We keep hearing the same thing from small fabrication shops: they can't find welders, and the big robot cells cost too much. I want a compact six-axis arc welding robot sold together with a one-axis positioner that turns the work right over. Parts are frames and boxes up to 900 x 600 mm and 300 mm tall, up to 250 kg with the fixture, centred within 80 mm of the turning axis. Loading height is 750 mm at most. The arm carries 4 kg at about 1,420 mm reach. Its three big joints should do at least 180 deg/s and the wrist joints 300, and it should come back to a point within 0.1 mm. From the elbow forward no cable may hang outside, because it catches on fixtures.

It has to work with what we already buy: a control cabinet for seven 220 V servo axes with 24 V brakes, a 350 A power source, and 15 kg wire spools, 270 mm across with a 52 mm bore. The tool face is ISO 9409-1-63-4-M6. It stands on a concrete floor among spatter and grinding dust, so motors, gears and connectors need IP54. The arm should stay under 180 kg for a shop crane. The positioner should be under 2.5 m long and go in by forklift.

We plan on 300 a year. Parts and labour should come to about €17,000, without cabinet and power source. Processes and suppliers are up to you.

## Design

**What the work asks of the arm**

1. **Station layout.** The robot's first axis (J1) stands 938 mm from the table's turning axis. At the top far corner of a 300 mm tall part, with the wire upright, the wrist centre is 1,205 mm from the shoulder. The arm spans 580 + 679 = 1,259 mm. With the robot on the floor, the same corner needs about 1,500 mm. So it stands on a 470 mm riser of 220 x 8 hollow section.

2. **Load cases.** These are the arm stretched level with 4 kg, a hard stop (an estimated 3 kN m at the floor), and 250 kg on the table 80 mm off its axis.

**Keeping weight off the shoulder**

3. **Serial arm, with the big motors at the joints.** A parallel link would bring J3's motor and reducer (3.1 + 4.7 kg) down to the shoulder. That saves 7.8 x 9.81 x 0.58 = 44 N m, but adds a rod and its bearings and restricts leaning back.

4. **Iron below, aluminium above.** Stretched level, J2 needs an estimated 444 N m of its rated 464. One kilogram at the wrist centre costs 12 N m, so elbow, forearm and wrist are A356. Base, turret and upper arm are ductile iron. The upper arm is a hollow box of about 108 x 57 mm at its slimmest, with 6 mm walls. Its section modulus is above 30,000 mm³, so J2's peak of 1,390 N m gives under 50 MPa.

5. **Spool on the turret, feeder behind the elbow.** A 15 kg spool at the elbow would add about 90 N m at J2. The 7 kg feeder does belong there: the torch cable is then only 875 mm long and runs straight into J4.

**A cable through the wrist**

6. **Hollow J4 and J6.** The 20 mm torch cable runs through 35 mm liners in both. J4 uses a strain wave unit with a 55 mm bore, driven by a spur pair.

7. **Wrist motors at the forearm root.** Two 100 W motors drive belts down the sides. For J6, a hollow reducer like J4's would put 2.2 kg at the wrist. A 0.3 kg gearhead beside the bore turns a ring gear instead, fed by a gear train from the J5 axis. J6 therefore turns with J5, and the controller must correct for it.

8. **No play in the last mesh.** Plain gears there leave 0.16 mm at 29 mm radius, which is 0.35 mm at the wire tip, 64 mm off axis. The pinion is split and sprung apart with 3.3 N m, so up to that torque the mesh has no play.

**Torque, axis by axis**

Rated torque is motor x ratio x efficiency (0.8 cycloidal, 0.65 strain wave), or the reducer's rating if that is lower.

| Axis | Motor | Ratio | Rated, N m | Needed, N m | deg/s |
|---|---|---|---|---|---|
| J1 | 1.5 kW | 108 | 416 | acceleration only | 200 |
| J2 | 1.5 kW | 121 | 464 | 444 (estimate) | 200 |
| J3 | 750 W | 121 | 167 | about 115 (estimate) | 200 |
| J4 | 200 W | 82 | 30 | about 11 | 360 |
| J5 | 100 W | 80 | 16.6 | about 11 | 375 |
| J6 | 100 W | 50 | 5.4 | 4 kg up to 137 mm off axis | 550 |
| Table | 1.5 kW | 121 | 412 | about 370 | 70 |

J4 and J5 take 4 kg at 0.24 m, the torch's centre (9.4 N m), and the wrist's own estimated 3 kg. Main bearings inside the reducers carry J1 to J5; a second bearing steadies the wrist's right side. J6 has its own crossed roller bearing. The suppliers must confirm the tilting loads.

9. **Hard stops.** J1 to J3 have 22 mm steel pins in polyurethane sleeves. J4 to J6 and the table have none, and rely on the controller's limits. J2's peak torque puts 10.7 kN on its pin at 130 mm radius. At 12 mm lever that is about 120 MPa. This leaves out the energy of an arm that runs into the stop at 200 deg/s: it has to be worked out, and pin and sleeve sized for it, before release.

**Turning 250 kg over**

10. **Table hung 101 mm below its axis.** Level with the axis it would load at 780 mm, over the limit, and put a 300 mm part's centre 150 mm above the axis. The cradle's own weight takes about 175 N m when tilted, and the work 250 x 9.81 x 0.08 = 196 N m.

11. **Head and tail supports.** The tail runs in a self-aligning pillow block, so the frame need not be perfectly straight. Two 60 x 60 x 5 rails carry the table. With table and work taken at mid-span, and the work 80 mm to one side, the busier rail sees about 45 MPa.

12. **Welded bed.** It is 2,200 mm long with two fork pockets. A casting this size would need a large pattern, which the cost aim rules out.

**Where 350 A may flow**

13. Welding current returns from the bare table by its own 70 mm² cable, as thick as the supply's. Laminate strips, washers and bushes insulate the table from its frame, so no current passes the bearings. Acetal bushes under the feeder and a laminate torch adapter keep the live side off the arm.

**Making 300 a year**

- Arm castings and headstock: sand cast, then machined. Die-casting tools would not pay at 300. The shapes get draft and, on most machined faces, 3 mm of stock; the upper arm's walls are 6 mm, the base's 8 mm.
- Gears: turned, hobbed and hardened. Seal tracks are hardened and ground.
- Plates: laser-cut or cut from stock plate. Mounting faces of riser top, bed pads, columns and hangers are milled after welding.
- J4 hub, J1 and flange liners, bearing housings: turned. J4's cable liner and the hollow sections: sawn. Foam seals: die-cut.
- Bought: seven motors in four sizes, seven reducers, bearings, seals, belts, feeder, torch and connectors. J1, J2 and the table share one motor.

**Cables**

- The arm's motor and encoder cables enter by two sockets at the back of the base. About 0.8 m of loose cable takes J1's turn, inside the base and up its hollow axis.
- The harness loops round J2 and J3 and is clipped on both sides of each.
- The wrist motors' leads pass J4 in the 6 mm gap round the torch liner.
- Gas, control and welding supply are clipped to each link as far as the feeder.

**Assembly and service**

1. Weld and anchor the riser.
2. Join turret, J1 reducer and base upside down; set them on the riser; add the J1 motor.
3. Add J2, the upper arm, the elbow with J3, then the J4 drive.
4. Lay the harness. Build wrist and forearm on the bench and bolt them on.
5. Plug in the motors, fit connector plate and covers, grease, set the zero marks.
6. Add feeder, spool and torch; set up the positioner; clip the welding supply.

Belts are reached under the forearm covers. Encoder batteries sit outside the base and headstock; their two cells are changed one after the other, so the turn counts stay.

**Check against the brief**

- 4 kg at about 1,420 mm: met for reach, 1,419 mm, but not shown for load. By estimate J2 has only 20 N m of rated torque left there, so it can't work hard for long at full stretch. The 444 N m must be worked out again from weighed parts; above 464, J2 needs a stronger motor.
- Part size: missed. The far top corner is within the arm's span with the wire upright, with 54 mm left, but J5 then stands at about 68 degrees, where the torch cable bends to an estimated 71 mm radius instead of 100; other seams and torch angles are to be tested. A full-size part leaves only 50 mm of table round it, where the clamping straps need 176, so it has to be held by its own fixture.
- 250 kg, turned right over: met for torque, about 370 of 412 N m, and for range, ±180 degrees. The slack of the welding return cable is to be tested at both ends.
- Loading height: met, 679 mm.
- Speeds: met in short moves, 200 deg/s and at least 360 at the wrist; the arm's motors then turn at 3,600 to 5,000 rpm, above their rated 3,000.
- 0.1 mm repeatability: to be tested. J1's spur pair alone has 0.09 mm of play at full reach, and 0.12 mm at the wire tip with the torch straight out. It needs a split, sprung pinion like J6's, and the play of all joints has to be added up first.
- No cable hanging outside forward of the elbow: met with the wrist straight. Between the forearm's cheeks the torch cable lies open above and below, so its bow at J5's limits must be tested. At the far corners of the wrist's range the torch cable bends to an estimated 34 mm radius where it should have 100. Programs should avoid them, and the controller must bar every position that bends the cable tighter than 100 mm. The flange liner guides the cable from about 48 mm beyond J5's axis, so a plain bend of 100 mm allows J5 only 2 x atan(48 / 100) = 51 degrees. An upright wire takes J5 to 68 degrees or more with the forearm level, and the cable to 48 / tan(34°) = 71 mm. A torch neck with more bend or a roomier cable way has to be worked out, and the wrist range that it leaves. Cable life must be tested.
- Cabinet, spool and tool face: met, with seven 220 V motors with 24 V brakes, a hub for 52 mm bores inside a 306 mm guard, and four M6 on a 63 mm circle.
- 350 A: not shown. A 50 mm² cable would take it only part of the time, and an estimated 280 A without a break. Supply and return are both 70 mm², good for about 280 x 1.4^0.75 = 360 A, just 3% more than needed. The cable's maker must confirm 350 A without a break, or both cables go up to 95 mm², with larger clips; the circuit and its stiff loops are to be tested.
- IP54: shaft seals, O-rings and the connector plate's gasket are provided. The joints of the forearm, wrist, elbow and headstock covers have no gasket in the model yet and need one, or sealant; the base is open below, so its foot needs sealant on the riser; then to be tested.
- Arm under 180 kg: the bare arm is estimated at 160, to be weighed; feeder, spool and torch add about 32 and go on last.
- Positioner under 2.5 m, by forklift: met, 2.24 m over its battery box, with fork pockets 138 x 88 mm inside and 870 mm apart.
- €17,000: not costed; suppliers' prices and labour hours have to be added up before release. Shared motors, sand castings, catalogue drives and the welded positioner serve it.

The model that follows still has the wrist's full range and the present neck and cable way. Its pose and its welding program hold J5 at 63 to 91 degrees, where the cable allows 51, so the points must be taught anew once neck or cable way is reworked. That holds up its release.

design.py (build123d, millimetres) builds the pieces and their assembly, and ends with product, the parts list, where each made piece names the folder of its shop programs. Its other words: bodies: what moves as one, the first standing still; joins: how the copies of a body hold; joints: a tree, each at 0 in the pose drawn; couples: gears, screws, belts and cables; springs: their two ends; cables: drawn only; order: each copy with the way it comes from, and how far; show: about six seconds of the product at work; stands: false if it is held, hung or bolted down; mounted: what a wall, door or bench holds; carries: the load of its use; yearly: how many are made in a year; spec: the ratings, loads, sizes and flows of such a product; drives: what moves each axis; tools: tool points with their payload; harnesses: wires and cables with their ends, holds and runs, cut to length; tolerances: datums, sizes and fits that matter, by piece. Part 1 of 6:

FILE: design.py
"""Six-axis hollow-wrist arc welding robot, 4 kg at 1,420 mm, with wire feeder, torch, riser and positioner."""
import math
from collections import defaultdict, namedtuple
from functools import cache

from build123d import *


# ---------------------------------------------------------------- axes
# Each link has its origin on its own axis: x forward, y to the robot's left, z up.
ROBOT_AT, RISER_H = (-32, 938), 470  # J1, from the middle of the positioner
SHOULDER_X, SHOULDER_Z = 160, 450
UPPER_ARM, ELBOW_RISE, FOREARM, FLANGE_X = 580, 180, 655, 100
TABLE_AXIS_Z = 780
POSE = {"J1": -48, "J2": 16, "J3": 4.5, "J4": 30, "J5": 85, "J6": 0, "E1": 0}  # from upper arm upright and forearm level; + pitches down
LIMITS = {"J1": (-165, 165), "J2": (-90, 150), "J3": (-110, 85), "J4": (-150, 150), "J5": (-110, 110), "J6": (-270, 270), "E1": (-180, 180)}

# ---------------------------------------------------------------- shop standards
DRAFT, STOCK, LEAD_IN = 1.5, 3, 0.5  # on castings; machining stock; chamfer at seats and spigots
EDGE_BREAK = 0.4  # milled onto the open edges of plates that are too long to tumble; it isn't drawn
SLIP, PRESS, PLASTIC_PRESS = 0.04, 0.09, 0.09  # a spigot is this much under its bore, a pressed tube this much over
BEARING_FIT, BOND = 0.007, 0.03  # k5 on a steel shaft; the gap for retaining compound, where a ring sits in or on aluminium
PILOT_FIT = 0.02  # h7 on the pilots of motors and reducers: in H7 seats that are in line, an input gear runs within 0.03 of its reducer's axis
PITCH = {3: 0.5, 4: 0.7, 5: 0.8, 6: 1, 8: 1.25, 10: 1.5, 12: 1.75, 14: 2, 16: 2}  # ISO 261 coarse
TAP_DRILL = {3: 2.5, 4: 3.3, 5: 4.2, 6: 5, 8: 6.8, 10: 8.5, 12: 10.2, 14: 12, 16: 14}
CLEAR = {3: 3.4, 4: 4.5, 5: 5.5, 6: 6.6, 8: 9, 10: 11, 12: 13.5, 14: 15.5, 16: 18}
CAP_HEAD = {3: 5.5, 4: 7, 5: 8.5, 6: 10, 8: 13, 10: 16, 12: 18, 14: 21, 16: 24}  # ISO 4762
CAP_KEY = {3: 2.5, 4: 3, 5: 4, 6: 5, 8: 6, 10: 8, 12: 10, 14: 12, 16: 14}
T1, T2, T3, T5, T6, T8, T10, T13, T19, T25, T38 = 0.91, 1.9, 3.04, 4.76, 6.35, 7.94, 9.53, 12.7, 19.05, 25.4, 38.1  # stock sheet and plate
WAY = {sign + name: Vector(*axis) * int(sign + "1") for sign in "+-" for name, axis in zip("XYZ", ((1, 0, 0), (0, 1, 0), (0, 0, 1)))}


# ---------------------------------------------------------------- places and outlines
def spots(way, level, pairs):
    """Points at one level of an axis; each pair gives the other two coordinates, in the order x, y, z."""
    k = "XYZ".index(way[-1])
    return [Vector(*pair[:k], level, *pair[k:2]) for pair in pairs]


def polar(r, angle, centre=(0, 0)):
    return centre[0] + r * math.cos(math.radians(angle)), centre[1] + r * math.sin(math.radians(angle))


def bolt_circle(d, count, start=0, centre=(0, 0)):
    return [polar(d / 2, start + 360 * k / count, centre) for k in range(count)]


def grid(firsts, seconds):
    return [(a, b) for a in firsts for b in seconds]


def both(half, middle=0):
    return middle - half, middle + half


def facing(way, origin=(0, 0, 0)):
    """The plane at origin whose normal points that way."""
    return Plane(origin=origin, x_dir=(0, 1, 0) if way[-1] == "X" else (1, 0, 0), z_dir=WAY[way])


def oblong(a0, a1, b0, b1, r=0):
    return [(a0, b0, r), (a1, b0, r), (a1, b1, r), (a0, b1, r)]


def legs(corners):
    """Each corner (a, b, radius) with the unit vectors toward its two neighbours."""
    points = [Vector(c[0], c[1]) for c in corners]
    return [(p, (points[k - 1] - p).normalized(), (points[(k + 1) % len(points)] - p).normalized(), (*corners[k], 0)[2]) for k, p in enumerate(points)]


def outline(corners):
    """A face bounded by straight lines, with a tangent arc at each corner that has a radius."""
    if sum(a[0] * b[1] - a[1] * b[0] for a, b in zip(corners, corners[1:] + corners[:1])) < 0:
        corners = corners[::-1]
    arcs, edges = [], []
    for p, back, on, r in legs(corners):
        half = math.acos(max(-1, back.dot(on))) / 2
        arcs.append((p + back * (r / math.tan(half)), p + (back + on).normalized() * (r / math.sin(half) - r), p + on * (r / math.tan(half))) if r else (p,))
    for arc, following in zip(arcs, arcs[1:] + arcs[:1]):
        if len(arc) == 3:
            edges.append(Edge.make_three_point_arc(*arc))
        edges.append(Edge.make_line(arc[-1], following[0]))
    return Face(Wire(edges))


def inset(corners, by):
    """An anticlockwise outline, moved inward."""
    moved = []
    for p, back, on, r in legs(corners):
        side = math.copysign(1, on.cross(back).Z)
        q = p + (back + on).normalized() * (side * by / math.sin(math.acos(back.dot(on)) / 2))
        moved.append((q.X, q.Y, max(r - side * by, 3) if r else 0))
    return moved


# ---------------------------------------------------------------- solid features
def prism(corners, axis, start, end, edge=0, slope=DRAFT):
    """An outline extruded along an axis from start to end, with draft, and its far edge rounded."""
    plane = facing(("+" if end > start else "-") + axis, spots(axis, start, [(0, 0)])[0])
    local = [(*tuple(plane.to_local_coords(p))[:2], (*c, 0)[2]) for p, c in zip(spots(axis, start, corners), corners)]
    with BuildPart() as feature:
        extrude(outline(local), amount=abs(end - start), dir=(0, 0, 1))
        if slope:
            draft(feature.faces().filter_by(Plane.XY, reverse=True), Plane.XY, slope)
        if edge:
            fillet(feature.faces().sort_by(Axis.Z)[-1].edges(), edge)
    return feature.part.moved(plane.location)


def across_parting(corners, far, near, edge=0):
    """An outline drawn both ways from the parting plane y = 0."""
    return prism(corners, "Y", 0, far, edge) + prism(corners, "Y", 0, near, edge)


def slab(corners, axis, start, end, edge=0):
    return prism(corners, axis, start, end, edge, slope=0)


def spun(profile, axis="Z", centre=(0, 0)):
    """A profile of (radius, level, corner radius) revolved about an axis."""
    with BuildPart() as feature:
        revolve(Plane.XZ * outline(profile), axis=Axis.Z)
    return feature.part.moved(facing("+" + axis, spots(axis, 0, [centre])[0]).location)


def boss(d, axis, centre, start, end, edge=0, slope=DRAFT):
    """A round boss, d across at its start."""
    tip = d / 2 - abs(end - start) * math.tan(math.radians(slope))
    return spun([(0, start), (d / 2, start), (tip, end, edge), (0, end)], axis, centre)


def rod(d, axis, centre, start, end, edge=0):
    return boss(d, axis, centre, start, end, edge, slope=0)


def blend(part, feature, radius):
    """Adds a feature to the part that is being built, with a fillet where they meet."""
    before = part.part.solid()
    joined = (before + feature).solid()
    add(joined.fillet(radius, new_edges(before, feature, combined=joined)), mode=Mode.REPLACE)


def stepped(steps, outside=True, corners=()):
    """The (radius, z, corner radius) line of steps (z, diameter, z, diameter, ... z), with a lead-in chamfer at each free corner.
    corners: by (diameter, z), a taper (radial, axial) or a radius in the chamfer's place."""
    way, radii, line = (1 if outside else -1), [d / 2 for d in steps[1::2]], []
    for k, r in enumerate(radii):
        for z, along in ((steps[2 * k], 1), (steps[2 * k + 2], -1)):
            free = r > 0 and (not 0 <= k - along < len(radii) or way * (r - radii[k - along]) > LEAD_IN)
            corner = dict(corners).get((2 * r, z), (LEAD_IN, LEAD_IN) if free else 0)
            line += [(r - way * corner[0], z, 0), (r, z + along * corner[1], 0)][::along] if isinstance(corner, tuple) else [(r, z, corner)]
    return line


Round = namedtuple("Round", "outer inner corners", defaults=[(), ()])  # a turned piece: its steps outside and inside


def turned(piece):
    inner = stepped(piece.inner, False, piece.corners) if piece.inner else [(0, piece.outer[0]), (0, piece.outer[-1])]
    return spun(stepped(piece.outer, True, piece.corners) + inner[::-1])


def gear_face(module, teeth, backlash=0.06):
    """The section of a 20 degree involute wheel, with a tooth on +x."""
    pitch = module * teeth / 2
    base, root, tip = pitch * math.cos(math.radians(20)), pitch - 1.25 * module, pitch + module
    involute = lambda r: math.tan(math.acos(base / r)) - math.acos(base / r)
    half = lambda r: math.degrees((math.pi * module / 2 - backlash) / (2 * pitch) + involute(pitch) - involute(max(r, base)))
    foot, step, edges = max(root, base), 360 / teeth, []
    for k in range(teeth):
        at = lambda r, side: polar(r, k * step + side * half(r))
        for side in (-1, 1):
            edges.append(Edge.make_three_point_arc(at(foot, side), at(pitch, side), at(tip, side)))
            if foot > root:
                edges.append(Edge.make_line(at(root, side), at(foot, side)))
        edges.append(Edge.make_three_point_arc(at(tip, -1), at(tip, 0), at(tip, 1)))
        edges.append(Edge.make_three_point_arc(at(root, 1), polar(root, (k + 0.5) * step), polar(root, (k + 1) * step - half(root))))
    face = Face(Wire.combine(edges)[0])
    return face if face.normal_at().Z > 0 else -face


# ---------------------------------------------------------------- machined features
# way: the side that the tool comes from. level: the mouth, along that axis. over: how far the tool clears above the mouth.
Cut = namedtuple("Cut", "kind note way points size depth over opening fit lead", defaults=[0, 0, False, 0])


def faced(note, way, level, window, over=STOCK + 1):
    """A flat over the window (a0, a1, b0, b1)."""
    return Cut("face", note, way, spots(way, level, [window[::2], window[1::2]]), 0, 0, over)


def pocketed(note, way, level, window, r, depth):
    return Cut("pocket", note, way, spots(way, level, [window[::2], window[1::2]]), r, depth)


def bored(note, way, level, centre, d, depth, opening=0, over=0, fit=False, lead=LEAD_IN):
    """A round pocket; opening is the hole that is there before. A fit is H7, with a lead-in."""
    return Cut("bore", note, way, spots(way, level, [centre]), d, depth, over, opening, fit, lead * fit)


def chamfered(note, way, level, centre, d):
    """The lead-in of a fit that was bored from the other side."""
    return Cut("chamfer", note, way, spots(way, level, [centre]), d, 3, lead=LEAD_IN)


def tapered(note, way, level, centre, d, depth, angle):
    """A long lead-in at the mouth of a bore."""
    return Cut("taper", note, way, spots(way, level, [centre]), d, depth, lead=depth * math.tan(math.radians(angle)))


def drilled(note, way, level, pairs, d, depth, over=0, fit=False):
    return Cut("drill", note, way, spots(way, level, pairs), d, depth, over, fit=fit)


def sunk(note, way, level, pairs, d, over):
    """Counterbores or spot faces, with their floor at level."""
    return Cut("sink", note, way, spots(way, level, pairs), d, 0, over)


def tapped(note, way, level, pairs, thread, depth):
    return Cut("tap", note, way, spots(way, level, pairs), thread, depth)


def cutters(cut):
    """The room that one feature takes out."""
    r = cut.size / 2
    if cut.kind in ("face", "pocket"):
        plane = facing(cut.way, cut.points[0])
        far = plane.to_local_coords(cut.points[1])
        return [slab(oblong(0, far.X, 0, far.Y, cut.size), "Z", -cut.depth, cut.over).moved(plane.location)]
    if cut.kind == "tap":
        core, floor = TAP_DRILL[cut.size] / 2, -cut.depth - 3 * PITCH[cut.size]
        wall = [(r, 0), (r, -cut.depth), (core, -cut.depth), (core, floor)]
    elif cut.kind == "taper":
        wall = [(r + cut.lead, 0), (r, -cut.depth)]
    elif cut.lead:
        wall = [(r + cut.lead, 0), (r, -cut.lead), (r, -cut.depth)]
    else:
        wall = [(r, cut.over), (r, -cut.depth)]
    tool = spun([(0, wall[0][1]), *wall, (0, wall[-1][1])])
    return [tool.moved(facing(cut.way, p).location) for p in cut.points]


def machine(cuts):
    """Takes the features out of the part that is being built, one after the other."""
    for cut in cuts:
        add(cutters(cut), mode=Mode.SUBTRACT)


# ---------------------------------------------------------------- sizes of the bought drives
Bolts = namedtuple("Bolts", "circle count thread start dowel", defaults=[0, False])  # dowel: one of the thread's size takes the first screw's place


def holes(bolts, centre=(0, 0)):
    return bolt_circle(bolts.circle, bolts.count, bolts.start, centre)[bolts.dowel:]


def dowel_hole(bolts, centre=(0, 0)):
    return [polar(bolts.circle / 2, bolts.start, centre)]


# AC servo motors, 220 V, with 24 V brake and absolute encoder. The flange face is z = 0 and the shaft points up.
# stator, brake, encoder: the lengths of these sections; key: width, height, length; plugs: power and encoder.
Motor = namedtuple("Motor", "watts torque amps square pilot bolts flange shaft shaft_length key end_thread stator brake encoder cap plugs kg")
MOTOR_130 = Motor(1500, 4.8, 7, 130, 110, Bolts(145, 4, 8, 45), 12, 22, 55, (6, 6, 32), 6, 88, 40, 40, 96, ("M23 6", "M12 8"), 7.2)
MOTOR_80 = Motor(750, 2.4, 4, 80, 70, Bolts(90, 4, 6, 45), 8, 19, 35, (6, 6, 20), 5, 76, 34, 26, 72, ("M17 7", "M12 8"), 3.1)
MOTOR_60 = Motor(200, 0.64, 1.6, 60, 50, Bolts(70, 4, 5, 45), 7, 14, 30, (5, 5, 16), 5, 54, 30, 22, 56, ("M12 power 6", "M12 8"), 1.3)
MOTOR_40 = Motor(100, 0.32, 1, 40, 30, Bolts(46, 2, 4, 45), 5, 8, 25, (3, 3, 12), 0, 56, 28, 20, 38, ("Micro-Fit 2x3", "Nano-Fit 2x4"), 0.65)  # its open plugs lie inside the forearm
PILOT_H, KEY_END = 3, 2  # a motor's pilot; from its key to the shaft's end
KEY_PROUD = {3: 1.2, 5: 2, 6: 2.5}  # DIN 6885, by the key's width

# Reducers with their own main bearings. The flange lies on z = 0, the output face at +out, the input end at -tail.
# pilot, depth: the body behind the flange; nose: the body in front of it; bore: the free way through, or the input's hole.
Reducer = namedtuple("Reducer", "name ratio flange_d flange case_bolts pilot depth nose_d nose out_d out out_bolts input_d tail bore kg")
RV_J1 = Reducer("cycloidal reducer, hollow 50C, 32.54 to 1, 490 N m, with main bearings and oil seal", 32.54,
                222, 24, Bolts(204, 8, 10, 22.5), 182, 28, 176, 34, 150, 46, Bolts(118, 9, 10), 100, 36, 64, 14.6)
RV_J2 = Reducer("cycloidal reducer 60N, 121 to 1, 600 N m, with main bearings, oil seal and input gear", 121,
                183, 24, Bolts(168, 16, 8, 11.25), 152, 30, 147, 32, 126, 44, Bolts(96, 6, 14), 36, 87, 22, 8.9)
RV_E1 = Reducer("cycloidal reducer 40E, 121 to 1, 412 N m, with main bearings, oil seal and input gear", 121,
                190, 24, Bolts(175, 16, 8, 11.25), 160, 30, 154, 32, 130, 44, Bolts(96, 6, 14), 36, 87, 22, 9.3)
RV_J3 = Reducer("cycloidal reducer 20E, 121 to 1, 167 N m, with main bearings, oil seal and input gear", 121,
                145, 20, Bolts(134, 16, 6, 11.25), 120, 26, 118, 26, 100, 36, Bolts(72, 6, 10), 32, 66, 19, 4.7)
WAVE_J4 = Reducer("strain wave reducer, large-bore ring type FBS-32-30-2UH, 30 to 1, 30 N m (48 peak), bore 55, with crossed roller bearing", 30,
                  113, 11, Bolts(103, 12, 4), 93, 32, 93, 22, 86, 25, Bolts(75, 8, 5), 67, 40, 55, 2.2)
WAVE_J5 = Reducer("strain wave reducer, flat unit 20, 80 to 1, 24 N m, with crossed roller bearing and keyed input shaft", 80,
                  80, 6, Bolts(73, 8, 3, 22.5), 60, 4, 62, 21, 54, 24, Bolts(36, 6, 4, 90, True), 8, 21, 0, 0.65)
WAVE_J6 = Reducer("strain wave reducer, gearhead 14, 50 to 1, 5.4 N m, with output flange and cross-drilled input shaft", 50,
                  59, 4, Bolts(52, 4, 3, 45), 44, 26, 40, 7, 33, 9.5, Bolts(23, 6, 4, 0, True), 6, 40, 0, 0.3)
J5_SHAFT = MOTOR_40._replace(shaft_length=MOTOR_40.shaft_length - WAVE_J5.flange)  # the J5 reducer's input takes the motor's key
CENTRE_GEAR_BOLTS, J4_WHEEL_BOLTS = Bolts(84, 6, 6), Bolts(61, 6, 3)
O_RING_CORD, O_RING_GROOVE = 2, (2.8, 1.55)  # width and depth of the groove: 20 to 22 % squeeze
PILOT_RING_Z, RING_LEAD = -7, (3, 20)  # the O-ring round a reducer's pilot; length and angle of the lead-in that squeezes it
PILOT_RINGS = {RV_J1: 175, RV_J2: 145, RV_E1: 153, RV_J3: 114}  # their bores as sold: they are stretched 2 to 3 % in their grooves
DOWEL_D, DOWEL_L = 10, 20  # ISO 2338
WRIST_DOWEL = (4, 10, 6)  # at the outputs of J5 and J6: diameter, length, and how deep it is pressed in
# A cycloidal reducer's output is centred by its spigot and only clocked by a diamond pin, whose flats give 0.08 each way along the radius.
# It is shut in between its shoulder and the floor of the output's hole.
DIAMOND_SHANK, DIAMOND_PRESS = 8, 0.02  # p6
DIAMOND_HEAD, DIAMOND_LAND = DOWEL_L / 2 - 0.2, 2.5  # length of the head, width of its two lands


def hollow(unit):
    return unit in (RV_J1, WAVE_J4)


def out_ring_d(unit):
    """Bore of the O-ring in a reducer's output face: it lies between the bore and the screws."""
    return {RV_J1: 95, WAVE_J4: WAVE_J4.bore + 6}.get(unit, round(0.63 * unit.out_bolts.circle))


def out_dowel(unit, centre=(0, 0)):
    return [polar(unit.out_bolts.circle / 2, 180 if unit.out_bolts.count % 2 else 90, centre)]


Pair = namedtuple("Pair", "module pinion wheel")  # a spur stage
J1_GEARS, J4_GEARS, J6_GEARS = Pair(2, 24, 80), Pair(1, 46, 126), Pair(1, 58, 58)


def centres(pair):
    return pair.module * (pair.pinion + pair.wheel) / 2


def tip_d(module, teeth):
    return module * (teeth + 2)


TUBE_D, TUBE_BORE, J4_TUBE_D, J4_TUBE_BORE = 60, 52, 54, 50  # cable tubes through J1 and J4
# Screened, PUR-jacketed torsion cables. Motor cables, by the motor's flange: mm2 of the four power cores and of the brake pair, diameter and colour.
MotorCable = namedtuple("MotorCable", "power brake d jacket", defaults=["black"])
MOTOR_CABLES, ENCODER_CABLE_D = {130: MotorCable(1, 0.25, 7.5, "grey"), 80: MotorCable(0.5, 0.25, 6.2), 60: MotorCable(0.34, 0.34, 6.2), 40: MotorCable(0.2, 0.14, 5.1)}, 4
BUNDLES = {"trunk": 22, "arm": 17, "supply": 22, "current": 15, "gas and control": 11}  # across the harnesses, for their clips
TUBE_SEAL, J4_SEAL, HUB_SEAL, FLANGE_SEAL, LINER_SEAL = (TUBE_D, 80, 8), (J4_TUBE_D, 72, 8), (140, 155, 8), (80, 88, 4), (45, 52, 4)  # shaft, bore, width
# Hard stops: a steel pin, pressed into the casting, with a polyurethane sleeve. It bears 67 kN at the sleeve's middle before it yields.
STOP_PIN_D, STOP_PIN_DEPTH, BUFFER_D, BUFFER_H = 22, 28, 36, 20
Plug = namedtuple("Plug", "thread length collar")
GREASE_PLUG, DRAIN_PLUG, WRIST_PLUG = Plug(8, 7, 13), Plug(12, 10, 17), Plug(5, 4, 8)
GREASE_WAY, GREASE_ROOM = 8, 3
ZERO_D = 6  # with an axis at zero, a pin or key of this size enters a hole or notch in both of its links


def reducer_seat(unit, way, face, seat, centre, rough, beyond=1):
    """Recess, pilot bore and bolt circle for a reducer's case. beyond: how far the bore goes past the case's end."""
    sealed = unit in PILOT_RINGS
    return [bored("recess for the reducer's flange", way, face, centre, unit.flange_d + 2, abs(face - seat), rough),
            bored("reducer pilot", way, seat, centre, unit.pilot, unit.depth + beyond, rough, fit=True, lead=0 if sealed else LEAD_IN),
            *[tapered("lead-in for the O-ring", way, seat, centre, unit.pilot, *RING_LEAD)] * sealed,
            tapped("reducer case", way, seat, holes(unit.case_bolts, centre), unit.case_bolts.thread, min(19, 2.25 * unit.case_bolts.thread))]


def output_seat(unit, way, face, out, centre, wall, rough=0):
    """Recess, spigot, screw holes and the diamond pin's hole for a reducer's output."""
    floor = out + math.copysign(unit.out - unit.nose - 2, face - out)
    return [bored("room for the case screws", way, face, centre, unit.flange_d + 4, abs(face - floor), rough),
            bored("output spigot", way, floor, centre, unit.out_d, abs(floor - out), rough, fit=True),
            drilled("output screws", way, out, holes(unit.out_bolts, centre), CLEAR[unit.out_bolts.thread], wall + STOCK + 1),
            drilled("diamond pin", way, out, out_dowel(unit, centre), DIAMOND_SHANK, DOWEL_L / 2 + 1, fit=True)]


def motor_seat(motor, way, face, centre, rough):
    return [bored("motor pilot", way, face, centre, motor.pilot, PILOT_H + 2, rough, fit=True),
            tapped("motor flange", way, face, holes(motor.bolts, centre), motor.bolts.thread, 2.25 * motor.bolts.thread)]


def grease_port(way, level, pairs, depth=17, plug=GREASE_PLUG):
    return [sunk("grease port", way, level, pairs, 2 * plug.thread, 8), tapped("grease plug", way, level, pairs, plug.thread, depth)]


def stop_socket(way, level, centre):
    return bored("socket of the stop pin", way, level, centre, STOP_PIN_D, STOP_PIN_DEPTH, fit=True)


def zero_notch(way, level, window, depth=ZERO_D):
    return pocketed("zero notch", way, level, window, 2.5, depth)


# ---------------------------------------------------------------- base
BASE_SQUARE, BASE_FOOT, BASE_HOLES = 320, 18, grid(both(130), both(130))
BASE_DOWELS = [(98, 146), (98, -146)]
BASE_R, BASE_TOP, BASE_WALL = 158, 183, 8
BASE_RIB_ANGLE, BASE_RIB_R = 66, 172
BOX_X, BOX_HALF, BOX_TOP = -196, 102, 138  # the connector box at the back
BOX_WINDOW = (-80, 80, 22, 124)
BOX_SCREWS = grid(both(92), (30, 73, 116))
BASE_EARTH, BASE_EARTH_X = (68, 31), BOX_X + 11  # a bare, spot-faced lug in the window's corner
J1_SEAT, BASE_DECK = 210, 146
J1_OUT = J1_SEAT - RV_J1.out
J1_STOP_R, J1_LUG_HALF, J1_LUG_TOP = 190, 24, BASE_TOP - 1
J1_ZERO = [polar(162, -BASE_RIB_ANGLE)]
BASE_CLAMPS = grid((146,), both(98)) + grid((-98,), both(146))  # hold the casting on the mill
BASE_POST = (-55, 70)  # carries the tie mount of the harness
J1_DRAIN, J1_DRAIN_Y = (-10, (BASE_DECK + J1_OUT) / 2), (-153, -39)  # the grease way from under the reducer to the right side: its line and its ends


@cache
def base_skin():
    with BuildPart() as skin:
        add(boss(2 * BASE_R, "Z", (0, 0), -STOCK, BASE_TOP + STOCK, slope=1.1))
        blend(skin, prism(oblong(BOX_X - STOCK - 2, -90, *both(BOX_HALF), 8), "Z", -STOCK, BOX_TOP, 6, slope=1.1), 5)
        for side in (-1, 1):
            blend(skin, prism(oblong(140, BASE_RIB_R, -13, 13, 10), "Z", -STOCK, BASE_TOP - 3, 3, slope=1.1).rotate(Axis.Z, side * BASE_RIB_ANGLE), 3)
        add(prism(oblong(*both(BASE_SQUARE / 2), *both(BASE_SQUARE / 2), 28), "Z", -STOCK, BASE_FOOT + 2, 1.5))
        add(prism(oblong(BOX_X + 3, -140, *both(J1_LUG_HALF), 6), "Z", BOX_TOP - 6, J1_LUG_TOP, 3))  # stop lug of J1
    return skin.part


@cache
def base_cores():
    r, under = BASE_R - BASE_WALL, BASE_DECK - STOCK
    with BuildPart() as room:
        add(spun([(0, -40), (r - 14, -40), (r - 12, -STOCK), (r - 12.5, 10), (r, 14, 4), (r - 3, BASE_TOP - 11, 8), (122, BASE_TOP - 11, 5), (116, J1_OUT, 5), (88, J1_OUT, 5), (80, under, 4),
                  (23, under), (22, J1_OUT + STOCK), (RV_J1.out_d / 2 - STOCK, J1_OUT + STOCK, 3), (RV_J1.out_d / 2 - STOCK, BASE_TOP - 6), (RV_J1.flange_d / 2 - 1, BASE_TOP - 6, 3),
                  (RV_J1.flange_d / 2 - 3, BASE_TOP + 30), (0, BASE_TOP + 30)]))
        add(rod(20, "Z", BASE_POST, J1_OUT + 2, under, 3), mode=Mode.SUBTRACT)
        add(slab(oblong(*both(10, J1_DRAIN[0]), under + 1, BASE_TOP - 9, 6), "Y", -70, -BASE_R), mode=Mode.SUBTRACT)  # rib round the grease way
        add(slab(oblong(*both(BOX_HALF - 11), 10, BOX_TOP - BASE_WALL, 8), "X", -90, BOX_X + 17, 4))
        add(slab(oblong(*BOX_WINDOW, 8), "X", BOX_X - 20, BOX_X + 20))
        add(slab(oblong(BASE_EARTH[0] - 9, BOX_HALF, 0, BASE_EARTH[1] + 9, 6), "X", BASE_EARTH_X - 2, BASE_EARTH_X + 13), mode=Mode.SUBTRACT)
        add(prism(oblong(BOX_X - 45, BOX_X + 2, *both(BOX_HALF - 14), 5), "Z", -STOCK, BOX_TOP - 12) - base_skin())  # drop print
    return [room.part]


BASE_CUTS = [
    drilled("clamping holes", "-Z", -STOCK, BASE_CLAMPS, 7, BASE_FOOT + 8),
    faced("top", "+Z", BASE_TOP, (-160, 160, -160, 160), 7),
    faced("foot", "-Z", 0, (BOX_X - 10, 170, -170, 170)),
    bored("seat of the output screws", "-Z", BASE_DECK, (0, 0), 142, 0, 44, over=STOCK + 1),
    sunk("post of the harness", "-Z", BASE_DECK, [BASE_POST], 22, STOCK + 1),
    tapped("post of the harness", "-Z", BASE_DECK, [BASE_POST], 6, 12),
    drilled("anchor holes", "-Z", 0, BASE_HOLES, CLEAR[16], BASE_FOOT + 3),
    drilled("dowel holes", "-Z", 0, BASE_DOWELS, DOWEL_D, BASE_FOOT + 4, fit=True),
    *output_seat(RV_J1, "+Z", BASE_TOP, J1_OUT, (0, 0), J1_OUT - BASE_DECK, 44),
    bored("cable way", "+Z", J1_OUT, (0, 0), TUBE_D - 6, J1_OUT - BASE_DECK + 1, 40),
    bored("seat of the cable tube", "+Z", J1_OUT, (0, 0), TUBE_D, J1_OUT - BASE_DECK - 3, 40, fit=True),
    drilled("grease outlet", "+Z", J1_OUT, [(J1_DRAIN[0], J1_DRAIN_Y[1])], GREASE_WAY, J1_OUT - J1_DRAIN[1]),
    sunk("anchor screws", "+Z", BASE_FOOT, BASE_HOLES, 32, 4),
    drilled("zero pin", "+Z", BASE_TOP, J1_ZERO, ZERO_D, 15, fit=True),
    faced("connector face", "-X", BOX_X, (-110, 110, -5, BOX_TOP + 2), 7),
    tapped("connector plate", "-X", BOX_X, BOX_SCREWS, 5, 11),
    sunk("earth lug", "-X", BASE_EARTH_X, [BASE_EARTH], 16, 3),
    tapped("earth screw", "-X", BASE_EARTH_X, [BASE_EARTH], 4, 10),
    *grease_port("-Y", J1_DRAIN_Y[0], [J1_DRAIN], plug=DRAIN_PLUG),
    drilled("grease way", "-Y", J1_DRAIN_Y[0], [J1_DRAIN], TAP_DRILL[DRAIN_PLUG.thread], J1_DRAIN_Y[1] + 5 - J1_DRAIN_Y[0]),
]


def make_base():
    with BuildPart() as base:
        add(base_skin())
        add(base_cores(), mode=Mode.SUBTRACT)
        machine(BASE_CUTS)
    return base.part


# ---------------------------------------------------------------- turret
SHOULDER = (SHOULDER_X, SHOULDER_Z)
TURRET_FOOT, TURRET_RIM_R, TURRET_RIM_TOP, TURRET_R, TURRET_DECK, TURRET_CROWN = 186, 168, 212, 155, 272, 294
SEAM_Y = -80  # where turret and elbow meet the upper arm
J2_BARREL_D, J2_SEAT, J2_PAD = 208, SEAM_Y + RV_J2.flange, 35
J3_BARREL_D, J3_SEAT, J3_PAD = 166, SEAM_Y + RV_J3.flange, 10
WEB_Y = -58  # the far side of the webs of turret and elbow
J1_MOTOR_AT, J1_PAD = (-centres(J1_GEARS), 0), 330
TURRET_WEB = [(46, 240, 8), (160, TURRET_FOOT - 2), (202, TURRET_FOOT - 2), (202, 206, 6), (182, 218, 10), (186, 268, 20), (218, 292, 14), (228, 400, 10), (130, 510, 10), (46, 478, 20)]
TURRET_POCKET = [(60, 292, 6), (168, 276, 10), (208, 300, 10), (209, 314, 5), (172, 314, 8), (160, 343, 8), (110, 354, 80), (66, 382, 5)]
TURRET_WALL = [(-20, 255, 5), (112, 255, 5), (84, 350, 120), (80, 466, 10), (36, 466, 20), (-20, 430, 16)]  # behind the J2 motor
TURRET_WALL_Y = 99
J2_STOP_R, STOP_LUG_T, OVERRUN = 130, 26, 2.5  # a buffer meets its lug this many degrees past the limit
POST_X, POST_Y = -38, 100  # the spool's post
POST_SCREWS = grid(both(12, POST_X), (306,))
TURRET_CLIPS, TURRET_CLIP_X = [(-6, 460), (-50, 384)], 50  # harness clips on the back of the web
RIM_CLIP, RIM_CLIP_Y = (0, 198), 2 - TURRET_RIM_R  # holds the welding supply between its loops for J1 and J2
# Each cycloidal reducer has its grease inlet on the motor's side and its outlet behind the output, so that new grease drives the old right through it.
J1_GREASE, J1_GREASE_Z = [(-84, -92)], 275
J2_GREASE, J2_GREASE_Y = [polar(83, 0, SHOULDER)], 13
TURRET_CLAMPS = holes(RV_J1.case_bolts)[3:5]  # drilled through to hold the casting on the mill; thread locker seals them
J1_SEAL_FLOOR = TURRET_CROWN - 4


def stop_lugs(axis, r, barrel_d, centre, zero, sense):
    """The two lugs, cast along a barrel, that a buffer at radius r meets just beyond the limits of an axis."""
    lead = OVERRUN + math.degrees(math.asin((BUFFER_D + STOP_LUG_T) / 2 / r))
    lug = prism(oblong(barrel_d / 2 - 12, r + 14, *both(STOP_LUG_T / 2 + 2), 7), "Y", 0, SEAM_Y + 1, 3)
    return [Pos(centre[0], 0, centre[1]) * Rot(0, -zero - sense * (limit + side * lead), 0) * lug for limit, side in zip(LIMITS[axis], (-1, 1))]


def j2_stop_lugs():
    return stop_lugs("J2", J2_STOP_R, J2_BARREL_D, SHOULDER, 90, -1)


@cache
def turret_skin():
    pad, r, foot = MOTOR_130.square / 2 + 5, J2_BARREL_D / 2, TURRET_FOOT - STOCK
    with BuildPart() as barrel:
        add(spun([(0, SEAM_Y - STOCK), (r - 2, SEAM_Y - STOCK), (r, 0), (r - 0.4, 14, 9), (0, 14)], "Y", SHOULDER))
        blend(barrel, prism(oblong(*both(pad, SHOULDER_X), *both(pad, SHOULDER_Z), 20), "Y", 0, J2_PAD + STOCK, slope=3), 4)
    with BuildPart() as skin:
        add(spun([(0, foot - 33), (TURRET_R + 2, foot - 33), (TURRET_R - 2, TURRET_DECK, 12), (0, TURRET_CROWN + 3)]))
        blend(skin, across_parting(oblong(*both(pad + 1, J1_MOTOR_AT[0]), 228, J1_PAD + STOCK + 2, 8), -pad, pad, 4), 4)
        blend(skin, across_parting(TURRET_WALL, -10, TURRET_WALL_Y, 3) + across_parting(TURRET_WEB, WEB_Y, 12, 3), 4)
        blend(skin, barrel.part, 4)
        add(spun([(0, foot - 40), (TURRET_RIM_R, foot - 40), (TURRET_RIM_R, foot + 9), (0, foot + 9)]), mode=Mode.SUBTRACT)
        add(spun([(0, foot - 7), (TURRET_RIM_R, foot), (TURRET_RIM_R, TURRET_RIM_TOP - 3, 5), (TURRET_R + 1, TURRET_RIM_TOP + 3, 5), (TURRET_R - 2, TURRET_RIM_TOP + 14), (0, TURRET_RIM_TOP + 14)]))
        add(spun([(0, TURRET_CROWN - 12), (60, TURRET_CROWN - 12), (48, TURRET_CROWN, 3), (0, TURRET_CROWN + 4)]))
        add(prism(TURRET_POCKET, "Y", WEB_Y - 1, -1, 3), mode=Mode.SUBTRACT)
        add(j2_stop_lugs())
        add(across_parting(oblong(TURRET_R - 8, J1_STOP_R + 22, foot, TURRET_FOOT + STOP_PIN_DEPTH + 7, 6), -23, 23, 3))  # round the stop pin of J1
        add(prism(oblong(*both(14, SHOULDER_X), SHOULDER_Z + r - 12, SHOULDER_Z + r + 6, 5), "Y", 0, SEAM_Y + 1, 2))  # pad of the zero notch
        add(prism(oblong(*both(28, POST_X), 262, J1_PAD - 3, 8), "Y", 0, POST_Y + STOCK))  # pad of the spool post
    return skin.part


@cache
def turret_cores():
    r, skirt, shelf = RV_J1.pilot / 2 - STOCK, TURRET_R - 10, J1_SEAT + RV_J1.depth + 2
    with BuildPart() as gearbox:
        add(spun([(0, 130), (skirt, 140), (skirt, shelf - 10, 6), (122, shelf - 10, 6), (122, 168), (108, 168), (108, J1_SEAT - STOCK, 3), (r, J1_SEAT - STOCK), (r, shelf), (skirt - 1, shelf, 6),
                  (skirt - 2, TURRET_DECK - 8, 6), (28, TURRET_CROWN - 13), (28, 380), (0, 383)]))
        add(spun([(0, shelf + 1), (56, shelf + 1, 6), (60, J1_PAD - 24, 6), (52, J1_PAD - 16), (52, 380), (0, 385)], "Z", J1_MOTOR_AT))
        add(across_parting(oblong(-30, 48, TURRET_CROWN - 0.5, 492, 8), -12, TURRET_WALL_Y - 10, 4))  # the cable bay
        add(slab([(30, TURRET_CROWN, 6), (88, TURRET_CROWN, 6), (72, 350, 60), (68, 456, 6), (30, 456, 6)], "Y", 16, TURRET_WALL_Y - 11, 4))
        add(rod(28, "Y", POST_SCREWS[1], TURRET_WALL_Y, POST_Y - 27, 4), mode=Mode.SUBTRACT)
    r, recess = RV_J2.pilot / 2 - STOCK, RV_J2.flange_d / 2 - 2
    with BuildPart() as shoulder:
        add(spun([(0, SEAM_Y - 35), (recess - 2, SEAM_Y - 35), (recess, J2_SEAT - STOCK, 3), (r, J2_SEAT - STOCK), (r, -28), (92, -26, 5), (92, 3, 6),
                  (52, 5), (50, J2_PAD + 35), (0, J2_PAD + 35)], "Y", SHOULDER))
    return [gearbox.part, shoulder.part]


TURRET_CUTS = [
    faced("foot", "-Z", TURRET_FOOT, (-170, 215, -170, 170), 8),
    *reducer_seat(RV_J1, "-Z", TURRET_FOOT, J1_SEAT, (0, 0), RV_J1.pilot - 2 * STOCK, beyond=STOCK),  # the bore runs out into the gear room
    bored("way of the cable tube", "-Z", TURRET_CROWN - 16, (0, 0), TUBE_D + 4, 52, 56),
    bored("seal seat", "-Z", TURRET_CROWN - 16, (0, 0), TUBE_SEAL[1], 16 - TURRET_CROWN + J1_SEAL_FLOOR, TUBE_D + 4, fit=True),
    stop_socket("-Z", TURRET_FOOT, (J1_STOP_R, 0)),
    drilled("zero pin", "-Z", TURRET_FOOT, J1_ZERO, ZERO_D, TURRET_RIM_TOP - TURRET_FOOT + 4, fit=True),
    drilled("two of these go through, for clamping", "-Z", J1_SEAT, TURRET_CLAMPS, TAP_DRILL[10], RV_J1.depth + 4),
    faced("shoulder", "-Y", SEAM_Y, (50, 270, 340, 560)),
    *reducer_seat(RV_J2, "-Y", SEAM_Y, J2_SEAT, SHOULDER, RV_J2.pilot - 2 * STOCK),
    zero_notch("-Y", SEAM_Y, (*both(ZERO_D / 2, SHOULDER_X), *both(ZERO_D, SHOULDER_Z + J2_BARREL_D / 2 + ZERO_D)), 3 * ZERO_D),
    sunk("clip of the welding supply", "-Y", RIM_CLIP_Y, [RIM_CLIP], 14, 3),
    tapped("clip of the welding supply", "-Y", RIM_CLIP_Y, [RIM_CLIP], 6, 12),
    pocketed("pad of the J2 motor", "+Y", J2_PAD + STOCK + 1, (*both(72, SHOULDER_X), *both(72, SHOULDER_Z)), 10, STOCK + 1),
    *motor_seat(MOTOR_130, "+Y", J2_PAD, SHOULDER, 100),
    *grease_port("+Y", J2_GREASE_Y, J2_GREASE),
    pocketed("pad of the spool post", "+Y", POST_Y + STOCK + 1, (*both(34, POST_X), 281, J1_PAD + 4), 9, STOCK + 1),
    tapped("spool post", "+Y", POST_Y, POST_SCREWS, 8, 17),
    faced("pad of the J1 motor", "+Z", J1_PAD, (*both(72, J1_MOTOR_AT[0]), -70, 70), 6),
    *motor_seat(MOTOR_130, "+Z", J1_PAD, J1_MOTOR_AT, 100),
    *grease_port("+Z", J1_GREASE_Z, J1_GREASE),
    sunk("harness clips", "-X", TURRET_CLIP_X, TURRET_CLIPS, 14, 6),
    tapped("harness clips", "-X", TURRET_CLIP_X, TURRET_CLIPS, 6, 12),
]


def make_turret():
    with BuildPart() as turret:
        add(turret_skin())
        add(turret_cores(), mode=Mode.SUBTRACT)
        machine(TURRET_CUTS)
    return turret.part


# ---------------------------------------------------------------- upper arm
ARM_IN, ARM_PARTING, ARM_OUT, ARM_WALL, HUB_WALL = SEAM_Y - 2, -130, -162, 6, 16
Hub = namedtuple("Hub", "centre d unit out cap_bolts")
SHOULDER_HUB = Hub((0, 0), 208, RV_J2, J2_SEAT - RV_J2.out, Bolts(192, 6, 4))
ELBOW_HUB = Hub((0, UPPER_ARM), 166, RV_J3, J3_SEAT - RV_J3.out, Bolts(150, 6, 4))
# z, half width, inner face, outer face
ARM_ROWS = [(30, 93, -91, -157), (95, 81, -92, -157), (160, 66, -95, -157), (225, 58, -98, -157), (290, 55, -100, -157), (355, 54, -100, -157), (420, 55, -98, -157), (485, 61, -94, -157), (550, 71, -91, -157)]
HUB_BOSS_R = 11  # brings the reducer's grease outlet out through the cap
ARM_LUGS, ARM_LUG_Y = [(54, 182), (-54, 182), (0, 214)], (-86, -86, -92)
J3_STOP_R, ARM_BUFFER_Y, STOP_PAD_HALF = 104, ARM_IN - 1, 21
J3_ZERO_R = 81
ARM_BUFFERS = [(0, J2_STOP_R), (0, UPPER_ARM - J3_STOP_R)]
ARM_CLIPS = [(24, 240), (24, 420), (-20, 240), (-20, 320)]  # robot harness in front, welding leads behind


def beam(wall=0):
    """The upper arm's shank, or the room inside it."""
    sections = []
    for z, half, near, far in ARM_ROWS:
        crease, side, r = half - wall, half - wall - 2, 18 - wall
        sections.append(Pos(0, 0, z) * outline([(crease, ARM_PARTING), (side, near - wall, r), (-side, near - wall, r), (-crease, ARM_PARTING), (-side, far + wall, r), (side, far + wall, r)]))
    with BuildPart() as shank:
        loft(sections)
    return shank.part


def stop_pad(hub, pin, start, end, edge=0):
    """The metal round a stop pin, from the hub's rim outward."""
    outward = math.copysign(1, pin[1] - hub.centre[1])
    return prism(oblong(*both(STOP_PAD_HALF), hub.centre[1] + outward * (hub.d / 2 - 8), pin[1] + outward * STOP_PAD_HALF, 12), "Y", start, end, edge)


@cache
def upper_arm_skin():
    face = ARM_IN + STOCK
    with BuildPart() as skin:
        add(beam())
        add([prism(oblong(*both(SHOULDER_HUB.d / 2 + 2), -16, 16, 2), "Y", ARM_PARTING, end, slope=1.05) for end in (face - 6, ARM_OUT + 3)])  # pads for the vise
        for hub in (SHOULDER_HUB, ELBOW_HUB):
            r, recess, spigot = hub.d / 2, hub.unit.flange_d / 2 - 1, hub.unit.out_d / 2 - STOCK
            add(spun([(0, face), (r - 1.3, face), (r, ARM_PARTING), (r - 1, ARM_OUT - STOCK, 3), (0, ARM_OUT - STOCK)], "Y", hub.centre))
            add(spun([(0, face + 1), (recess, face + 1), (recess - 1, face - 5, 3), (spigot, face - 5, 3), (spigot - 1, hub.out + STOCK, 3), (0, hub.out + STOCK)], "Y", hub.centre), mode=Mode.SUBTRACT)
        for (x, z), y in zip(ARM_LUGS, ARM_LUG_Y):
            add(prism(oblong(*both(16, x), *both(11, z), 5), "Y", ARM_PARTING, y, 3))
        add([stop_pad(hub, at, -108, ARM_BUFFER_Y + 2) for hub, at in zip((SHOULDER_HUB, ELBOW_HUB), ARM_BUFFERS)])
        add([boss(20, "Y", at, ARM_OUT + 8, ARM_OUT - STOCK, slope=5) for at in ARM_CLIPS])
    return skin.part


@cache
def upper_arm_cores():
    with BuildPart() as room:
        add(beam(ARM_WALL))
        add([stop_pad(hub, at, ARM_IN, ARM_BUFFER_Y - STOP_PIN_DEPTH - 6, 5) for hub, at in zip((SHOULDER_HUB, ELBOW_HUB), ARM_BUFFERS)], mode=Mode.SUBTRACT)
        for hub in (SHOULDER_HUB, ELBOW_HUB):
            r, seat, bolts = hub.d / 2, hub.out - HUB_WALL - STOCK, hub.unit.out_d / 2
            add(rod(hub.d - 4, "Y", hub.centre, ARM_IN, seat), mode=Mode.SUBTRACT)
            add(spun([(0, ARM_OUT - STOCK), (HUB_BOSS_R, ARM_OUT - STOCK), (HUB_BOSS_R + 1, seat - 0.5, 4), (bolts - 2, seat - 0.5, 3), (bolts + 6, hub.out + 1, 4), (r - 9, hub.out + 1, 4), (r - 8, ARM_OUT + 18, 5), (r - 14, ARM_OUT + 13),
                      (r - 15, ARM_OUT - 30), (0, ARM_OUT - 30)], "Y", hub.centre))
    return [room.part]


UPPER_ARM_CUTS = [
    faced("outer side", "-Y", ARM_OUT, (-105, 105, -105, UPPER_ARM + 85)),
    *[cut for hub in (SHOULDER_HUB, ELBOW_HUB) for cut in (
        sunk("output screws", "-Y", hub.out - HUB_WALL, holes(hub.unit.out_bolts, hub.centre), CAP_HEAD[hub.unit.out_bolts.thread] + 3, STOCK + 2),
        tapped("hub cap", "-Y", ARM_OUT, holes(hub.cap_bolts, hub.centre), 4, 9),
        drilled("grease outlet", "-Y", ARM_OUT, [hub.centre], TAP_DRILL[GREASE_PLUG.thread], hub.out + 1 - ARM_OUT),
        tapped("grease plug", "-Y", ARM_OUT, [hub.centre], GREASE_PLUG.thread, 12))],
    tapped("harness clips", "-Y", ARM_OUT, ARM_CLIPS, 6, 14),
    *[cut for hub in (SHOULDER_HUB, ELBOW_HUB) for cut in (
        faced("hub and stop pad", "+Y", ARM_IN, (*both(hub.d / 2), *both(hub.d / 2 + 48, hub.centre[1])), 7),
        *output_seat(hub.unit, "+Y", ARM_IN, hub.out, hub.centre, HUB_WALL))],
    sunk("buffers", "+Y", ARM_BUFFER_Y, ARM_BUFFERS, BUFFER_D + 2, 4),
    *[stop_socket("+Y", ARM_BUFFER_Y, at) for at in ARM_BUFFERS],
    zero_notch("+Y", ARM_IN, (*both(ZERO_D / 2), SHOULDER_HUB.d / 2 - 1, SHOULDER_HUB.d / 2 + ZERO_D + 1)),
    bored("zero notch", "+Y", ARM_IN, (0, UPPER_ARM + J3_ZERO_R), ZERO_D, ZERO_D),
]


def make_upper_arm():
    with BuildPart() as arm:
        add(upper_arm_skin())
        add(upper_arm_cores(), mode=Mode.SUBTRACT)
        machine(UPPER_ARM_CUTS)
    return arm.part


# ---------------------------------------------------------------- elbow housing
J4_AXIS = (0, ELBOW_RISE)
J4_DRUM_R, J4_FACE, J4_BACK, J4_SEAM = 90, 176, 50, 190
J4_SEAT, J4_COVER_BOLTS = 135, Bolts(171, 6, 4)
J4_MOUNT = WAVE_J4._replace(flange_d=160, case_bolts=Bolts(146, 12, 5, 15), pilot=130, depth=19)  # the ring that carries the J4 reducer: the wheel passes its seat
J4_MOTOR_ANGLE, J4_PAD = -33, 14
J4_MOTOR_AT = polar(centres(J4_GEARS), J4_MOTOR_ANGLE, J4_AXIS)
J4_LOBE = [(J4_PAD - STOCK - 3, 43), (42, 46), (73, 50), (104, 48), (135, 30)]  # the pinion's housing: x, radius
ELBOW_WEB = [(52, -52, 10), (116, 44, 60), (168, 96, 10), (168, 150, 10), (62, 150, 10), (30, 84, 30), (-60, 50, 10)]
BRACKET_X, BRACKET_SIDE, BRACKET_TOP = -110, 50, 76
BRACKET_SCREWS = grid((-34, 26), (18, 52))
ELBOW_TOP, MARK_SCREWS, MARK_TIP = ELBOW_RISE + 94, grid((150, 163), (0,)), 217
ELBOW_POST = (-76, -40)  # carries the harness clip
J3_GREASE, J4_GREASE = [(0, -62)], [(91, 0)]
J4_DRAIN, J4_DRAIN_Y = [(62, 116)], 116

@cache
def elbow_skin():
    r, (y, z) = J3_BARREL_D / 2, J4_MOTOR_AT
    with BuildPart() as skin:
        add(spun([(0, J4_BACK - STOCK - 3), (50, J4_BACK - STOCK, 4), (J4_DRUM_R, 68, 16), (J4_DRUM_R, J4_FACE + STOCK), (0, J4_FACE + STOCK + 5)], "X", J4_AXIS))
        blend(skin, across_parting(ELBOW_WEB, WEB_Y, 7, 5), 8)
        add(prism([(88, 34, 5), (140, 84, 5), (52, 84, 5)], "Y", WEB_Y - 1, -3, 3), mode=Mode.SUBTRACT)
        blend(skin, spun([(0, SEAM_Y - STOCK), (r - 2, SEAM_Y - STOCK), (r, 0), (r - 0.4, J3_PAD + STOCK, 11), (0, J3_PAD + STOCK)], "Y"), 3)
        loft([facing("+X", (x, 0, 0)) * outline([(0, z - h - 3), (y + h, z - h, h - 6), (y + h, z + h, h - 6), (0, z + h + 3)]) for x, h in J4_LOBE])
        add(slab([(0, -1), (J4_PAD - STOCK - 2.5, -1), (J4_PAD - STOCK, 125), (0, 125)], "Z", z - 49, z + 49), mode=Mode.SUBTRACT)  # draft on the motor's pad
        add(prism(oblong(0, 58, z + 12, z + 26, 6), "Y", 126, 112, 3, slope=5), mode=Mode.SUBTRACT)  # flute
        add(boss(22, "Y", (112, 95), 0, 86, 4))
        blend(skin, across_parting(oblong(BRACKET_X - STOCK - 2, -56, 0, BRACKET_TOP, 8), WEB_Y, BRACKET_SIDE, 4), 5)
        add(prism(oblong(-88, -64, 14, BRACKET_TOP - 12, 7), "Y", BRACKET_SIDE + 1, 18, 4), mode=Mode.SUBTRACT)
        add(stop_lugs("J3", J3_STOP_R, J3_BARREL_D, (0, 0), -90, 1))
        blend(skin, across_parting(oblong(76, 172, ELBOW_RISE + 60, ELBOW_TOP + STOCK, 8), -30, 30, 5), 3)
    return skin.part


@cache
def elbow_cores():
    r, recess = J4_MOUNT.pilot / 2 - STOCK, J4_MOUNT.flange_d / 2 - 2
    with BuildPart() as gearbox:
        add(spun([(0, -14), (45, -12), (45, J4_BACK - STOCK), (29, J4_BACK - STOCK), (29, J4_BACK + 12), (54, J4_BACK + 12, 6), (J4_DRUM_R - 8, 76, 8), (J4_DRUM_R - 8, J4_SEAT - 19, 6), (r, J4_SEAT - 19),
                  (r, J4_SEAT + STOCK), (recess, J4_SEAT + STOCK, 3), (recess, J4_FACE + 40), (0, J4_FACE + 44)], "X", J4_AXIS))
        add(spun([(0, J4_PAD + 5), (22, J4_PAD + 5, 3), (26, J4_PAD + 17, 3), (37, J4_PAD + 17, 5), (40, 104, 10), (0, 104)], "X", J4_MOTOR_AT))
    r, recess = RV_J3.pilot / 2 - STOCK, RV_J3.flange_d / 2 - 2
    with BuildPart() as joint:
        add(spun([(0, SEAM_Y - 35), (recess - 2, SEAM_Y - 35), (recess, J3_SEAT - STOCK, 3), (r, J3_SEAT - STOCK), (r, J3_SEAT + 22), (r + 17, J3_SEAT + 23, 5), (r + 17, -5, 6), (57, -5, 2), (52, -10, 2), (32, -10, 3),
                  (31, J3_PAD + 30), (0, J3_PAD + 30)], "Y"))
    return [gearbox.part, joint.part]


ELBOW_CUTS = [
    bored("J3 face", "-Y", SEAM_Y, (0, 0), J3_BARREL_D + 4, 0, 130, over=STOCK + 1),
    *reducer_seat(RV_J3, "-Y", SEAM_Y, J3_SEAT, (0, 0), RV_J3.pilot - 2 * STOCK),
    bored("zero notch", "-Y", SEAM_Y, (0, J3_ZERO_R), ZERO_D, ZERO_D),
    bored("motor pilot, in one clamping with the reducer's", "-Y", -11, (0, 0), MOTOR_80.pilot, J3_PAD + STOCK + 12, 60, fit=True, lead=0),
    bored("pad of the J3 motor", "+Y", J3_PAD, (0, 0), 109, 0, 60, over=STOCK + 6),
    chamfered("motor pilot", "+Y", J3_PAD, (0, 0), MOTOR_80.pilot),
    tapped("motor flange", "+Y", J3_PAD, holes(MOTOR_80.bolts), 6, 13.5),
    *grease_port("+Y", J3_PAD - 1, J3_GREASE),
    *grease_port("+Y", J4_DRAIN_Y, J4_DRAIN),
    faced("J4 face", "+X", J4_FACE, (*both(J4_DRUM_R + 1), *both(J4_DRUM_R + 1, ELBOW_RISE))),
    *reducer_seat(J4_MOUNT, "+X", J4_FACE, J4_SEAT, J4_AXIS, J4_MOUNT.pilot - 2 * STOCK),
    tapped("front cover", "+X", J4_FACE, holes(J4_COVER_BOLTS, J4_AXIS), 4, 10),
    bored("seal seat", "-X", J4_BACK - STOCK, J4_AXIS, J4_SEAL[1], STOCK + J4_SEAL[2], 58, fit=True),
    bored("way of the cable tube", "-X", J4_BACK + J4_SEAL[2], J4_AXIS, J4_TUBE_D + 10, 5, 58),
    bored("pad of the J4 motor", "-X", J4_PAD, J4_MOTOR_AT, 82, 0, over=STOCK + 3),
    bored("J4 motor pilot", "-X", J4_PAD, J4_MOTOR_AT, MOTOR_60.pilot, 18, fit=True),
    tapped("J4 motor flange", "-X", J4_PAD, holes(MOTOR_60.bolts, J4_MOTOR_AT), 5, 11),
    faced("pad of the feeder bracket", "-X", BRACKET_X, (WEB_Y - 1, BRACKET_SIDE + 1, -1, BRACKET_TOP + 1), 7),
    tapped("feeder bracket", "-X", BRACKET_X, BRACKET_SCREWS, 8, 16),
    sunk("post of the harness clip", "+Z", BRACKET_TOP - 3, [ELBOW_POST], 16, 14),
    tapped("post of the harness clip", "+Z", BRACKET_TOP - 3, [ELBOW_POST], 6, 12),
    faced("top pad", "+Z", ELBOW_TOP, (74, 174, -31, 31)),
    tapped("zero mark", "+Z", ELBOW_TOP, MARK_SCREWS, 4, 8),
    *grease_port("+Z", ELBOW_TOP - 1, J4_GREASE),
]


def make_elbow_housing():
    with BuildPart() as elbow:
        add(elbow_skin())
        add(elbow_cores(), mode=Mode.SUBTRACT)
        machine(ELBOW_CUTS)
    return elbow.part


# ---------------------------------------------------------------- forearm and its covers
FOREARM_SIDE = [(252, -52, 22), (305, -52, 60), (368, -30, 200), (452, -6, 200), (545, -22, 200), (655, -62, 70), (712, -36, 46), (712, 48, 50), (252, 92, 30)]
FORK_IN, FORK_FLOOR, FORK_RIM, COVER_TOP, COVER_WALL, FOREARM_WALL = 54, 60, 76, 92, 3.5, 6
FORK_GAP = [(353, -96), (750, -96, 10), (750, 112, 10), (424, 112), (420, 14, 18), (353, 14, 18)]
NECK_X, NECK_R, NECK_FLANGE, NECK_PILOT = J4_SEAM + 1, 75, 10, 100
NECK_BOLTS = Bolts(126, 8, 5, 22.5)
COVER_SCREWS = [(297, -42), (428, -3), (580, -25), (682, -38), (694, 24), (487, 59), (284, 79)]
BELT_PITCH, PULLEY_TEETH, BELT_TEETH, WRIST_MOTOR_Z = 3, 24, {1: 211, -1: 268}, 45  # HTD 3M; J5 on the left (+1), J6 on the right (-1)
BELT_SPAN = {side: (teeth - PULLEY_TEETH) * BELT_PITCH / 2 for side, teeth in BELT_TEETH.items()}
WRIST_MOTOR_X = {side: FOREARM - math.sqrt(span ** 2 - WRIST_MOTOR_Z ** 2) for side, span in BELT_SPAN.items()}
MOTOR_BAY = (267, 404, 22, 68)
MOTOR_PLATE_SCREWS = grid(both(15), (-33,))  # from the motor's axis
CARTRIDGE_D, CARTRIDGE_BOLTS = 66, Bolts(73, 8, 3, 22.5)
LINER_D, LINER_BORE, LINER_X = 38, 35, (6, 356)
NECK_LUG_X = J4_SEAM + J4_COVER_BOLTS.thread + 4  # as cast, 4 clear of the screw heads on the elbow cover
# Foam seals on the liner shut the room of the wrist motors and belts: a ring in the front wall, and a wall across the neck that the four leads pass
FRONT_SEAL_X, FRONT_SEAL_T, FRONT_SEAL_SEAT, NECK_SEAL_X, NECK_SEAL_T, NECK_BORE = 335, 10, 50, 240, 6, 102
LEAD_R, LEAD_ANGLES = 29, {"J5 encoder": -36, "J6 power": -12, "J5 power": 12, "J6 encoder": 36}  # from straight under the liner
WRIST, J5_ZERO_Z = (FOREARM, 0), 49


def side_pocket(start, end):
    """The belt pocket of one side, with a boss left standing at each cover screw."""
    with BuildPart() as room:
        add(prism(inset(FOREARM_SIDE, FOREARM_WALL + 0.5), "Y", start, end, 3))
        add([boss(13, "Y", at, end + math.copysign(1, end - start), start - math.copysign(1, end - start)) for at in COVER_SCREWS], mode=Mode.SUBTRACT)
    return room.part
